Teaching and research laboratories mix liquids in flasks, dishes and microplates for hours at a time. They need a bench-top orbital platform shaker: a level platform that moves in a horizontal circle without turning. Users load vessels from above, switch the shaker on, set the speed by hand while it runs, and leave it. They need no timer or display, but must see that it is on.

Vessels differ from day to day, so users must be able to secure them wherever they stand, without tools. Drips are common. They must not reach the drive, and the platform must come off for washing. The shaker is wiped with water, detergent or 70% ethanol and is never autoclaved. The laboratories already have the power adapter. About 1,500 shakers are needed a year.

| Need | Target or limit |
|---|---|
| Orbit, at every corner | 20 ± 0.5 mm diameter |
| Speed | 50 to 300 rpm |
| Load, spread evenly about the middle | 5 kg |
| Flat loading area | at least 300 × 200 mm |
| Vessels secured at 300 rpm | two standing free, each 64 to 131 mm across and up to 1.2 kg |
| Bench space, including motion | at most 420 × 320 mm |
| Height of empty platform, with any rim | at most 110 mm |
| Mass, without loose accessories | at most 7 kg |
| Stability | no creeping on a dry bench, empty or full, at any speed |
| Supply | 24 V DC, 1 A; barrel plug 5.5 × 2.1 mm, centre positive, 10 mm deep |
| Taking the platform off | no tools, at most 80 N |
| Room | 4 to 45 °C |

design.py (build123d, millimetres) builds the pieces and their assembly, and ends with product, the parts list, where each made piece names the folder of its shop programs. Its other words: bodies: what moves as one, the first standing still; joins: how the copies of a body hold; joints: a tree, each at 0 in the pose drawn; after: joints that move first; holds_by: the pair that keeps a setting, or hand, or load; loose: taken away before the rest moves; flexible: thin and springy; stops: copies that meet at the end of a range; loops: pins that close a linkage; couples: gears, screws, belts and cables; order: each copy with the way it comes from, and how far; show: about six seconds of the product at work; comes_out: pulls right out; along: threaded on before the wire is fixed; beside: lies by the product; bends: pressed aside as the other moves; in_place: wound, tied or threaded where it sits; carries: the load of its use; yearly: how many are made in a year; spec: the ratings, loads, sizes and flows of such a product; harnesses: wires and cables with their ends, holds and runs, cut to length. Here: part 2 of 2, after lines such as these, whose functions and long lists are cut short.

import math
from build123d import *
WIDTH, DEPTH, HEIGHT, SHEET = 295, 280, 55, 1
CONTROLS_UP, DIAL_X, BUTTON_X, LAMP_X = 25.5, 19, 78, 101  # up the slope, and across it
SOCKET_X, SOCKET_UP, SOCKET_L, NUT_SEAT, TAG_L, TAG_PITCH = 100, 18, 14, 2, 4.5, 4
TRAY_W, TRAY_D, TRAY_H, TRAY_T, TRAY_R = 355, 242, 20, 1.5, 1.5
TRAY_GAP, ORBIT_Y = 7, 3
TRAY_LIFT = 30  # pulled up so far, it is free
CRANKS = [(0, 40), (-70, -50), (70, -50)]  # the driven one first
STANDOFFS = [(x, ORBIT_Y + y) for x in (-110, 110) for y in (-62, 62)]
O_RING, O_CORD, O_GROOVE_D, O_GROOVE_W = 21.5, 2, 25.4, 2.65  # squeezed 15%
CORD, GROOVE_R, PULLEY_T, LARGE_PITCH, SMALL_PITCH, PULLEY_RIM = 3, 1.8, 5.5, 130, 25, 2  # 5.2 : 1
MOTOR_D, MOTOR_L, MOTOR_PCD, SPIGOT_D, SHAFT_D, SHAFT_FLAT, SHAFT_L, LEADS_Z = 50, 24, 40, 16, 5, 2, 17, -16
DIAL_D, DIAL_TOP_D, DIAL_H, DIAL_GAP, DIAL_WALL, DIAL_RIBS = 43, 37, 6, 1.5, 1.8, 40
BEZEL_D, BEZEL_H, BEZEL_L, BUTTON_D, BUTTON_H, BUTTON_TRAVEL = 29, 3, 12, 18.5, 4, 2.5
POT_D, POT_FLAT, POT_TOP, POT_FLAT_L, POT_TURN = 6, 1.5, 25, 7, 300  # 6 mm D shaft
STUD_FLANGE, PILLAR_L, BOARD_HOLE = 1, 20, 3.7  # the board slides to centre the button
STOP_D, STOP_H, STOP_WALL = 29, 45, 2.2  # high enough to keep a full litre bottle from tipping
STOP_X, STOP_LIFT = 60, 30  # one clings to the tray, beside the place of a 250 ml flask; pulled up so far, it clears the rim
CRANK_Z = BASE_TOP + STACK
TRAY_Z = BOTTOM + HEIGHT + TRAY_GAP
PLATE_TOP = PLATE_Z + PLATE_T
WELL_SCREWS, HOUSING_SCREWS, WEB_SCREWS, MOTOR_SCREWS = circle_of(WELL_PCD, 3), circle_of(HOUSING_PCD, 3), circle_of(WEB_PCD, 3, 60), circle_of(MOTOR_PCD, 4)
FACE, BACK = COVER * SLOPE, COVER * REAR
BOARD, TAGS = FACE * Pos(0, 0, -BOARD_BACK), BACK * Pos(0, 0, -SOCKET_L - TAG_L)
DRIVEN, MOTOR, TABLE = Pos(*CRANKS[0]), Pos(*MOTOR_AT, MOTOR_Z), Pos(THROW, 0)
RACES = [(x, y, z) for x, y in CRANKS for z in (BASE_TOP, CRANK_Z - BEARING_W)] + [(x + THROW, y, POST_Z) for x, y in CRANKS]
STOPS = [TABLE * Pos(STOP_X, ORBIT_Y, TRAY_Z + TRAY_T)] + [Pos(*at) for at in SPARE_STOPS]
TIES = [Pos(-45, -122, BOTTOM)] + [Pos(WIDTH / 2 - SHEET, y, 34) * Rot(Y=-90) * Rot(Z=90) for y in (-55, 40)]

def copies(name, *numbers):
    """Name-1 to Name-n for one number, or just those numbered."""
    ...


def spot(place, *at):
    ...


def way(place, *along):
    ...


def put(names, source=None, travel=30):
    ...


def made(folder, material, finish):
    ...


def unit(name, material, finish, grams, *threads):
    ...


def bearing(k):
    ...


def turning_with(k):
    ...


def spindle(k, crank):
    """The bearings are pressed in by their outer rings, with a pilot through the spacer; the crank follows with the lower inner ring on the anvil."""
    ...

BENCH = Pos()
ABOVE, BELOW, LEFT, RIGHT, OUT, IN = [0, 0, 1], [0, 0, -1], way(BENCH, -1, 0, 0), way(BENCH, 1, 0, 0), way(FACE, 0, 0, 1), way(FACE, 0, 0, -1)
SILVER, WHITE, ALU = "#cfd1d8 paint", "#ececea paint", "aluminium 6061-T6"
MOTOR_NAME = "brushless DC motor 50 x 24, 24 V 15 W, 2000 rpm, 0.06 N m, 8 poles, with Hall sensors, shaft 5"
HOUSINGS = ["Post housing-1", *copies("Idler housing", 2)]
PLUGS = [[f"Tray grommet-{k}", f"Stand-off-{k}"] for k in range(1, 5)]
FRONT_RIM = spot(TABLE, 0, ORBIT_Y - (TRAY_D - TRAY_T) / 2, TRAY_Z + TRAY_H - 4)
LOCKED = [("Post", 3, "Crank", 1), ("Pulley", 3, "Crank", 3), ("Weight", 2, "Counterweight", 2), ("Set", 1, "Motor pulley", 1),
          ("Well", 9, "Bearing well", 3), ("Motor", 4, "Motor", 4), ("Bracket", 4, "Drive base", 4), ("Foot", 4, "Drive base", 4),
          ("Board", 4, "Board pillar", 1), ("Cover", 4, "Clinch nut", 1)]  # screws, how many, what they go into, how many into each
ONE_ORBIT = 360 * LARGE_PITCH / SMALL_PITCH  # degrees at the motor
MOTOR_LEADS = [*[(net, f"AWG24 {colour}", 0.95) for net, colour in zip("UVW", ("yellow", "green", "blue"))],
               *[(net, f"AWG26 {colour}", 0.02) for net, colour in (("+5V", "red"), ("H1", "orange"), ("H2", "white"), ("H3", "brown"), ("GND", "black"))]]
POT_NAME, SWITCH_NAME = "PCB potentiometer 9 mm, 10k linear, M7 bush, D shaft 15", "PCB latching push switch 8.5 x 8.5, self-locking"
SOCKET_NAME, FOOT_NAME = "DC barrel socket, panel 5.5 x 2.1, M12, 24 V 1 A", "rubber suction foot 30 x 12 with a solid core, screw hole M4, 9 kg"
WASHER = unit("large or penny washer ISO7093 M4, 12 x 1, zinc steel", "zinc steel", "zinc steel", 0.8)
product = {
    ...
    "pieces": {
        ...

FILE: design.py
        "Bottom panel": made("bottom_panel", "galvanised steel DX51D", "zinc steel"),
        "Drive base": made("drive_base", "mild steel S235", "zinc steel"),
        "Drive plate": made("drive_plate", ALU, "aluminium"),
        "Motor bracket": made("motor_bracket", "steel DC01", "zinc steel"),
        "Counterweight": made("counterweight", "mild steel S235", "zinc steel"),
        "Bearing well": made("bearing_well", ALU, "aluminium"),
        "Post housing": made("post_housing", ALU, "aluminium"),
        "Idler housing": made("idler_housing", ALU, "aluminium"),
        "Bearing spacer": made("bearing_spacer", ALU, "aluminium"),
        "Crank": made("crank", "free-cutting steel 11SMnPb30", "blackened steel"),
        "Stand-off": made("standoff", "mild steel S235", WHITE),
        "Large pulley": made("large_pulley", ALU, "aluminium"),
        "Motor pulley": made("motor_pulley", ALU, "aluminium"),
        "Dial": made("dial", "PC", "clear"),
        "Dial hub": made("dial_hub", "ABS", "#2444b0 plastic"),
        "Bezel": made("bezel", "ABS", "#26272a plastic"),
        "Button": made("button", "ABS", "#26272a plastic"),
        "Button cap": {**made("button_cap", "rubber silicone", "clear"), "flexible": True},
        "Vessel stop": made("vessel_stop", "ABS", "white plastic"),
        "Stop sole": made("stop_sole", "rubber EPDM", "black rubber"),
        "Lamp seal": made("lamp_seal", "rubber EPDM", "black rubber"),
        "Control board": made("control_board", "FR4", "black plastic"),
        "Inner ring": {"bought": "BEARING 608"},  # shielded and greased, clearance C3
        "Outer ring": {"bought": "BEARING 608"},
        "E-clip": {"bought": "DIN6799 6"},
        "Clinch nut": {"bought": "CLINCH M3"},
        "O-ring": {"bought": f"ORING {O_RING}x{O_CORD}"},
        "Set screw": {"bought": "ISO4026 M3x5"},
        **{f"{use} screw": {"bought": size} for size, uses in {
            "ISO7380 M3x6": ("Cover", "Motor", "Board"), "ISO7380 M4x8": ("Bracket", "Post"), "ISO7380 M4x10": ("Foot",),
            "ISO7380 M4x12": ("Weight",), "ISO7380 M4x16": ("Well",), "ISO10642 M3x10": ("Plate",), "ISO10642 M4x10": ("Pulley",)}.items() for use in uses},
        "Bracket washer": WASHER,
        "Post washer": WASHER,
        "Foot": unit(FOOT_NAME, "rubber", "black rubber", 4.8),
        "Foot washer": unit(FOOT_NAME, "zinc steel", "zinc steel", 0.6),
        "Tray grommet": {**unit("push-in rubber grommet for a 12 mm hole, 12 x 8, 4 mm panel", "rubber EPDM", "black rubber", 0.8), "flexible": True},
        "Dial grommet": {**unit("push-in rubber grommet for a 14 mm hole, 14 x 10, 1 mm panel", "rubber EPDM", "black rubber", 0.7), "flexible": True},
        "Magnet": unit("pot magnet 25 x 7, neodymium in a steel cup, 200 N on thick bare steel", "steel and NdFeB", "zinc steel", 25),
        "Belt": unit("round drive belt 3 mm, endless, 450 long", "rubber PU", "green", 3.8),
        "Motor": unit(MOTOR_NAME, "steel and copper", "zinc steel", 180, *[(False, 3, 0.5, [x, y, 0], [x, y, -5.5]) for x, y in MOTOR_SCREWS]),
        "Motor shaft": unit(MOTOR_NAME, "steel", "steel", 6),
        "Weld stud": unit("weld stud M3 x 6, ISO 13918 PT, steel 4.8, copper plated", "mild steel S235", "copper", 0.35, (True, 3, 0.5, [0, 0, 2], [0, 0, 6])),
        "Board pillar": unit("hexagon standoff M3 x 20, female-female, 5.5 across flats, brass", "brass", "brass", 3.5, (False, 3, 0.5, [0, 0, 0], [0, 0, PILLAR_L])),
        "Potentiometer": unit(POT_NAME, "zinc steel", "zinc steel", 3.4),
        "Potentiometer shaft": unit(POT_NAME, "aluminium", "aluminium", 1.1),
        "Power switch": unit(SWITCH_NAME, "pa66", "black plastic", 1),
        "Switch stem": unit(SWITCH_NAME, "pom", "white plastic", 0.13),
        "LED": unit("green LED lamp, 3 mm, 2 V 10 mA, on an 18 mm spacer", "epoxy", "#2fa860 plastic", 0.3),
        "DC socket": unit(SOCKET_NAME, "pa6, glass-filled", "black plastic", 2, (True, 12, 1, [0, 0, -SOCKET_L], [0, 0, 0])),
        "Socket contacts": unit(SOCKET_NAME, "brass, nickel-plated", "nickel", 0.4),
        "Socket nut": unit(SOCKET_NAME, "brass, nickel-plated", "nickel", 2.1, (False, 12, 1, [0, 0, -NUT_SEAT - 4.3], [0, 0, -NUT_SEAT])),
        "Tie mount": unit("self-adhesive cable tie mount 12.5 x 12.5", "pa66", "white plastic", 0.3),
    },
    "bodies": {
        "frame": ["Bottom panel-1"],
        "rotor": ["Motor shaft-1", "Motor pulley-1", "Set screw-1"],
        "driven crank": [*turning_with(1), "Large pulley-1", "Counterweight-1", *copies("Pulley screw", 3), *copies("Weight screw", 2)],
        "left crank": turning_with(2),
        "right crank": turning_with(3),
        "table": ["Drive plate-1", *HOUSINGS, *copies("O-ring", 2), *copies("Outer ring", 7, 8, 9), *copies("Plate screw", 9), *copies("Tray grommet", 4)],
        "tray": ["Tray-1", *copies("Stand-off", 4)],
        "dial": ["Dial-1", "Dial hub-1", "Potentiometer shaft-1"],
        "button": ["Button-1", "Switch stem-1"],
        "stop": ["Vessel stop-1", "Magnet-1", "Stop sole-1"],
        "spare stop": ["Vessel stop-2", "Magnet-2", "Stop sole-2"],
    },
    "joins": [
        *[[f"Cheek {side}-1", "Housing-1", "weld"] for side in ("left", "right")],  # TIG, ground flush
        *[[stud, "Housing-1", "weld"] for stud in copies("Weld stud", 4)],  # capacitor discharge, through a template that locates in the holes for dial and button
        *[[post, "Tray-1", "weld"] for post in copies("Stand-off", 4)],  # TIG from below in a jig, before coating
        *[[f"Clinch nut-{k}", f"Cheek {'left' if k < 3 else 'right'}-1", "press"] for k in range(1, 5)],
        *[[f"Outer ring-{k}", f"Bearing well-{(k + 1) // 2}", "press"] for k in range(1, 7)],
        *[[f"Inner ring-{k}", f"Crank-{(k + 1) // 2}", "press"] for k in range(1, 7)],
        ["Outer ring-7", "Post housing-1", "press"],
        *[[f"E-clip-{k}", f"Crank-{k}", "snap"] for k in (1, 2, 3)],
        *[[part, "Control board-1", "solder"] for part in ("Potentiometer-1", "Power switch-1", "LED-1")],
        ["Dial-1", "Dial hub-1", "glue"], ["Dial hub-1", "Potentiometer shaft-1", "press"],
        *[[grommet, "Drive plate-1", "snap"] for grommet in copies("Tray grommet", 4)], ["Dial grommet-1", "Housing-1", "snap"],
        ["Bezel-1", "Housing-1", "snap"], ["Button-1", "Switch stem-1", "press"], ["Button cap-1", "Housing-1", "glue"],
        ["Tie mount-1", "Bottom panel-1", "glue"], ["Tie mount-2", "Cheek right-1", "glue"], ["Tie mount-3", "Cheek right-1", "glue"],
        *[[f"Magnet-{k}", f"Vessel stop-{k}", "glue"] for k in range(1, 7)],
        *[[f"Stop sole-{k}", f"Magnet-{k}", "glue"] for k in range(1, 7)], ["Lamp seal-1", "Housing-1", "glue"],  # self-adhesive
        *[[f"{use} screw-{k + 1}", f"{into}-{k // each + 1}", "glue"] for use, count, into, each in LOCKED for k in range(count)],  # threaded, and locked with a removable threadlocker
        *[[f"Plate screw-{k + 1}", HOUSINGS[k // 3], "glue"] for k in range(9)], ["Socket nut-1", "DC socket-1", "glue"],  # likewise
    ],
    "joints": [
        {"name": "motor", "type": "hinge", "on": "frame", "moves": "rotor", "at": spot(MOTOR, 0, 0, 0), "axis": ABOVE},
        *[{"name": name, "type": "hinge", "on": "frame", "moves": body, "at": spot(BENCH, *at, CRANK_Z), "axis": ABOVE}
          for name, body, at in zip(("orbit", "left idler", "right idler"), ("driven crank", "left crank", "right crank"), CRANKS)],
        {"name": "post", "type": "hinge", "on": "driven crank", "moves": "table", "at": spot(BENCH, *RACES[6]), "axis": ABOVE},
        {"name": "tray", "type": "slide", "on": "table", "moves": "tray", "at": spot(TABLE, *STANDOFFS[0], PLATE_TOP), "axis": ABOVE, "range": [0, TRAY_LIFT], "comes_out": True, "holds_by": PLUGS[0]},
        {"name": "speed", "type": "hinge", "on": "frame", "moves": "dial", "at": spot(FACE, DIAL_X, 0, 0), "axis": IN, "range": [0, POT_TURN], "holds_by": ["Potentiometer-1", "Potentiometer shaft-1"]},
        {"name": "power", "type": "slide", "on": "frame", "moves": "button", "at": spot(FACE, BUTTON_X, 0, 0), "axis": IN, "range": [0, BUTTON_TRAVEL], "holds_by": ["Power switch-1", "Switch stem-1"]},  # it latches only 1.5 in, and springs out at the next push
        {"name": "stop", "type": "slide", "on": "tray", "moves": "stop", "at": spot(STOPS[0], 0, 0, 0), "axis": ABOVE, "range": [0, STOP_LIFT], "loose": True, "holds_by": ["Magnet-1", "Tray-1"]},
        {"name": "spare stop", "type": "slide", "on": "frame", "moves": "spare stop", "at": spot(STOPS[1], 0, 0, 0), "axis": ABOVE, "range": [0, 100], "loose": True},  # all five lift off like this one
    ],
    "stops": [{"joint": "power", "at": at, "between": ["Switch stem-1", "Power switch-1"]} for at in (0, BUTTON_TRAVEL)] + [{"joint": "tray", "at": 0, "between": ["Stand-off-1", "Tray grommet-1"]}],
    "bends": PLUGS,
    "loops": [{"between": ["table", body], "at": spot(BENCH, *at), "axis": ABOVE} for body, at in zip(("left crank", "right crank"), RACES[7:])],
    "couples": [{"follows": "orbit", "drive": "motor", "between": ["Large pulley-1", "Motor pulley-1"], "belt": "Belt-1"}],
    "order": [
        put("Bottom panel-1"), put("Drive base-1", ABOVE), put([*copies("Foot", 4), *copies("Foot washer", 4)], BELOW), put(copies("Foot screw", 4), BELOW),
        {"group": "flywheel", "steps": [put("Large pulley-1"), put("Crank-1", ABOVE, 40), put(copies("Pulley screw", 3), BELOW, 40), put("Counterweight-1", ABOVE), put(copies("Weight screw", 2), BELOW)]},
        spindle(1, "@flywheel"), spindle(2, "Crank-2"), spindle(3, "Crank-3"),
        {"group": "motor", "steps": [put("Motor bracket-1"), put(["Motor-1", "Motor shaft-1"], BELOW, 50), put(copies("Motor screw", 4), ABOVE), put("Motor pulley-1", ABOVE), put("Set screw-1", RIGHT)]},
        put("@motor", ABOVE, 60), put(copies("Bracket washer", 4), ABOVE, 50), put(copies("Bracket screw", 4), ABOVE, 50),
        *[put(f"@spindle {k}", ABOVE, 50) for k in (1, 2, 3)], put(copies("Well screw", 3), BELOW),
        {"put": ["Belt-1"], "in_place": "wound"},  # the endless belt is stretched over both pulleys' rims
        {"group": "post 1", "steps": [put("Post housing-1"), put(bearing(7), ABOVE)]},
        *[{"group": f"post {k + 1}", "steps": [put(f"Idler housing-{k}"), put(f"O-ring-{k}", ABOVE), put(bearing(7 + k), ABOVE)]} for k in (1, 2)],
        {"group": "carriage", "steps": [put("Drive plate-1"), *[put(f"@post {k}", BELOW) for k in (1, 2, 3)], put(copies("Plate screw", 9), ABOVE), put(copies("Tray grommet", 4), ABOVE)]},
        put("@carriage", ABOVE), put(copies("Post washer", 3), ABOVE), put(copies("Post screw", 3), ABOVE),
        put(copies("Well screw", *range(4, 10)), BELOW),  # the idlers' wells find their places as the drive is turned by hand, and only then are tightened
        put("Tie mount-1", ABOVE, 60),
        {"group": "board", "steps": [put("Control board-1"), put(["Potentiometer-1", "Potentiometer shaft-1"], OUT), put(["Power switch-1", "Switch stem-1"], OUT), put("LED-1", OUT), put("Button-1", OUT)]},
        {"group": "left cheek", "steps": [put("Cheek left-1"), put(copies("Clinch nut", 1, 2), ABOVE, 60)]},
        {"group": "right cheek", "steps": [put("Cheek right-1"), put(copies("Clinch nut", 3, 4), ABOVE, 60)]},
        {"group": "cover", "steps": [
            put("Housing-1"), put(copies("Weld stud", 4), IN, 90), put("@left cheek", LEFT), put("@right cheek", RIGHT),
            put("Bezel-1", OUT), put("Lamp seal-1", IN, 90), put(copies("Board pillar", 4), IN, 90), put("@board", IN, 110), put(copies("Board screw", 4), IN, 70),
            put(["DC socket-1", "Socket contacts-1"], way(BACK, 0, 0, 1)), put("Socket nut-1", way(BACK, 0, 0, -1), 90), put(copies("Tie mount", 2, 3), LEFT)]},
        put("@cover", ABOVE, 70), put(copies("Cover screw", 4), BELOW),
        put("Dial grommet-1", OUT), {"group": "knob", "steps": [put("Dial-1"), put("Dial hub-1", OUT)]}, put("@knob", OUT, 15), put("Button cap-1", OUT),
        {"group": "tray", "steps": [put("Tray-1"), put(copies("Stand-off", 4), BELOW)]}, put("@tray", ABOVE),
        *[{"group": f"stop {k}", "steps": [put(f"Vessel stop-{k}"), put(f"Magnet-{k}", BELOW), put(f"Stop sole-{k}", BELOW)]} for k in range(1, 7)],
        *[put(f"@stop {k}", ABOVE, 100) for k in range(1, 7)],
    ],
    "harnesses": [
        {"name": "Motor", "after": "Tie mount-1",
         "ends": {"motor": {"on": "Motor-1", "by": "lead", "at": spot(MOTOR, 0, -MOTOR_D / 2 - 2, LEADS_Z), "out": way(BENCH, 0, -1, 0), "row": RIGHT, "pitch": 1.6},
                  "board": {"board": "Control board-1", "ref": "J2"}},
         "holds": {"tie": {"tie": "Tie mount-1", "at": spot(TIES[0], 0, 0, 5.8), "along": LEFT}},
         "runs": [{"via": ["motor", 70, spot(BENCH, -12, -114, 20), "tie", 95, spot(BENCH, -72, -116, 28), "board"], "cover": "ties"}],
         "wires": [[net, f"motor.{k}", f"board.{k}", wire, amps] for k, (net, wire, amps) in enumerate(MOTOR_LEADS, 1)]},
        {"name": "Supply", "after": "Tie mount-3",
         "ends": {"socket": {"on": "Socket contacts-1", "by": "solder", "at": spot(TAGS, 0, -TAG_PITCH / 2), "out": way(TAGS, 0, 0, -1), "pins": {"1": spot(TAGS, 0, 0), "2": spot(TAGS, 0, -TAG_PITCH)}},
                  "board": {"board": "Control board-1", "ref": "J1"}},
         "holds": {name: {"tie": f"Tie mount-{k + 1}", "at": spot(TIES[k], 0, 0, 5.2), "along": way(BENCH, 0, 1, 0)} for k, name in ((1, "front"), (2, "rear"))},
         "runs": [{"via": ["board", 60, "front", 100, "rear", 95, "socket"], "cover": "twisted"}],
         "wires": [["VIN", "socket.1", "board.1", "AWG22 red", 1], ["GND", "socket.2", "board.2", "AWG22 black", 1]]},
    ],
    "beside": [*copies("Vessel stop", 6)[1:], *copies("Magnet", 6)[1:], *copies("Stop sole", 6)[1:]],
    "carries": [{"on": ["Tray-1"], "newtons": 49}],
    "spec": {
        "size": [DEPTH, 360, 100], "grams": 5700, "volts": 24, "watts": 24, "rpm": 300, "range_c": [4, 45], "meets": ["water", "ethanol"], "wetted": [],
        "mates": [["DC socket-1", "barrel plug 5.5 x 2.1"]],
        "work": [{"drive": "motor", "by": "motor", "out": "orbit", "travel": 360 * SMALL_PITCH / LARGE_PITCH, "newtons": 150, "rated": 60}],
        "loads": [{"on": "Tray-1", "newtons": 49, "way": RIGHT, "at": spot(TABLE, 0, ORBIT_Y, TRAY_Z + TRAY_T)}],  # 5 kg on the orbit at 300 rpm
        "acts": [
            {"act": "push in the supply plug", "mate": "barrel plug 5.5 x 2.1", "from": 0, "to": 10, "at": spot(BACK, 0, 0, 2), "hold": "Housing-1", "by": ["the bought socket's spring contact"],
             "curve": [[0, 0], [3, 2], [5, 9], [9.5, 6], [10, 15]], "source": "worked"},
            {"act": "lift", "mate": "flask 250 ml, with 100 ml", "from": 0, "to": 30, "at": spot(TABLE, 0, ORBIT_Y, TRAY_Z + TRAY_T), "hold": "Tray-1", "by": ["weight"],
             "curve": [[0, 0], [0.5, 2.2], [30, 2.2]], "source": "worked"},
            {"act": "lift a stop from the bench", "joint": "spare stop", "from": 0, "to": 100, "grip": "Vessel stop-2", "at": spot(STOPS[1], 0, 0, STOP_H / 2), "by": ["weight"],
             "curve": [[0, 0.35], [100, 0.35]], "source": "worked"},
            {"act": "pull a stop off the tray", "joint": "stop", "from": 0, "to": STOP_LIFT, "grip": "Vessel stop-1", "at": spot(STOPS[0], 0, 0, STOP_H / 2), "hold": "Tray-1", "by": ["weight", "Magnet-1"],
             "curve": [[0, 0], [0.1, 60], [1, 28], [3, 8], [8, 1.5], [STOP_LIFT, 0.35]], "source": "worked"},  # tilted by its top it lets go at 19 N
            {"act": "key press", "joint": "power", "from": 0, "to": BUTTON_TRAVEL, "grip": "Button-1", "at": spot(FACE, BUTTON_X, 0, BUTTON_H), "hold": "Housing-1", "by": ["the bought switch's spring and latch", "Button cap-1"],
             "curve": [[0, 1.3], [1.5, 2.9], [2.1, 3.8], [2.2, 3.4], [BUTTON_TRAVEL, 5]], "source": "worked"},
            {"act": "turn the speed knob", "joint": "speed", "from": 0, "to": POT_TURN, "grip": "Dial-1", "at": spot(FACE, DIAL_X + DIAL_D / 2 - 2, 0, DIAL_H / 2), "hold": "Housing-1", "by": ["grease", "the bought potentiometer's wiper", ["Dial hub-1", "Dial grommet-1"]],
             "curve": [[0, 20], [5, 18], [POT_TURN - 2, 18], [POT_TURN, 30]], "source": "worked"},
            {"act": "nudge the stopped tray round", "joint": "motor", "from": 0, "to": ONE_ORBIT, "grip": "Tray-1", "at": FRONT_RIM, "hold": "Housing-1", "by": ["grease", "the motor's cogging through the belt"],
             "curve": [[0, 3], [50, 2], [ONE_ORBIT, 2]], "source": "worked"},
            {"act": "pull the tray off for cleaning", "joint": "tray", "from": 0, "to": TRAY_LIFT, "grip": "Tray-1", "at": FRONT_RIM, "hold": "Housing-1", "by": ["weight", *PLUGS],
             "curve": [[0, 15], [1, 50], [5, 52], [6.5, 60], [8, 47], [10.5, 12.5], [TRAY_LIFT, 12.5]], "source": "worked"},
            {"act": "push the tray back on", "joint": "tray", "from": TRAY_LIFT, "to": 0, "grip": "Tray-1", "at": FRONT_RIM, "hold": "Housing-1", "by": ["weight", *PLUGS],
             "curve": [[TRAY_LIFT, -12.5], [10.5, -12.5], [8, 32], [6.5, 35], [5, 26], [1.3, 23], [0.4, -5], [0, 20]], "source": "worked"},
        ]},
    "show": [{"move": {"power": BUTTON_TRAVEL}, "seconds": 0.4}, {"move": {"power": 1.5}, "seconds": 0.2}, {"light": True, "seconds": 0.3}, {"move": {"speed": 160}, "seconds": 1},
             {"move": {"motor": 5 * ONE_ORBIT}, "seconds": 4.5, "steady": True}],
}
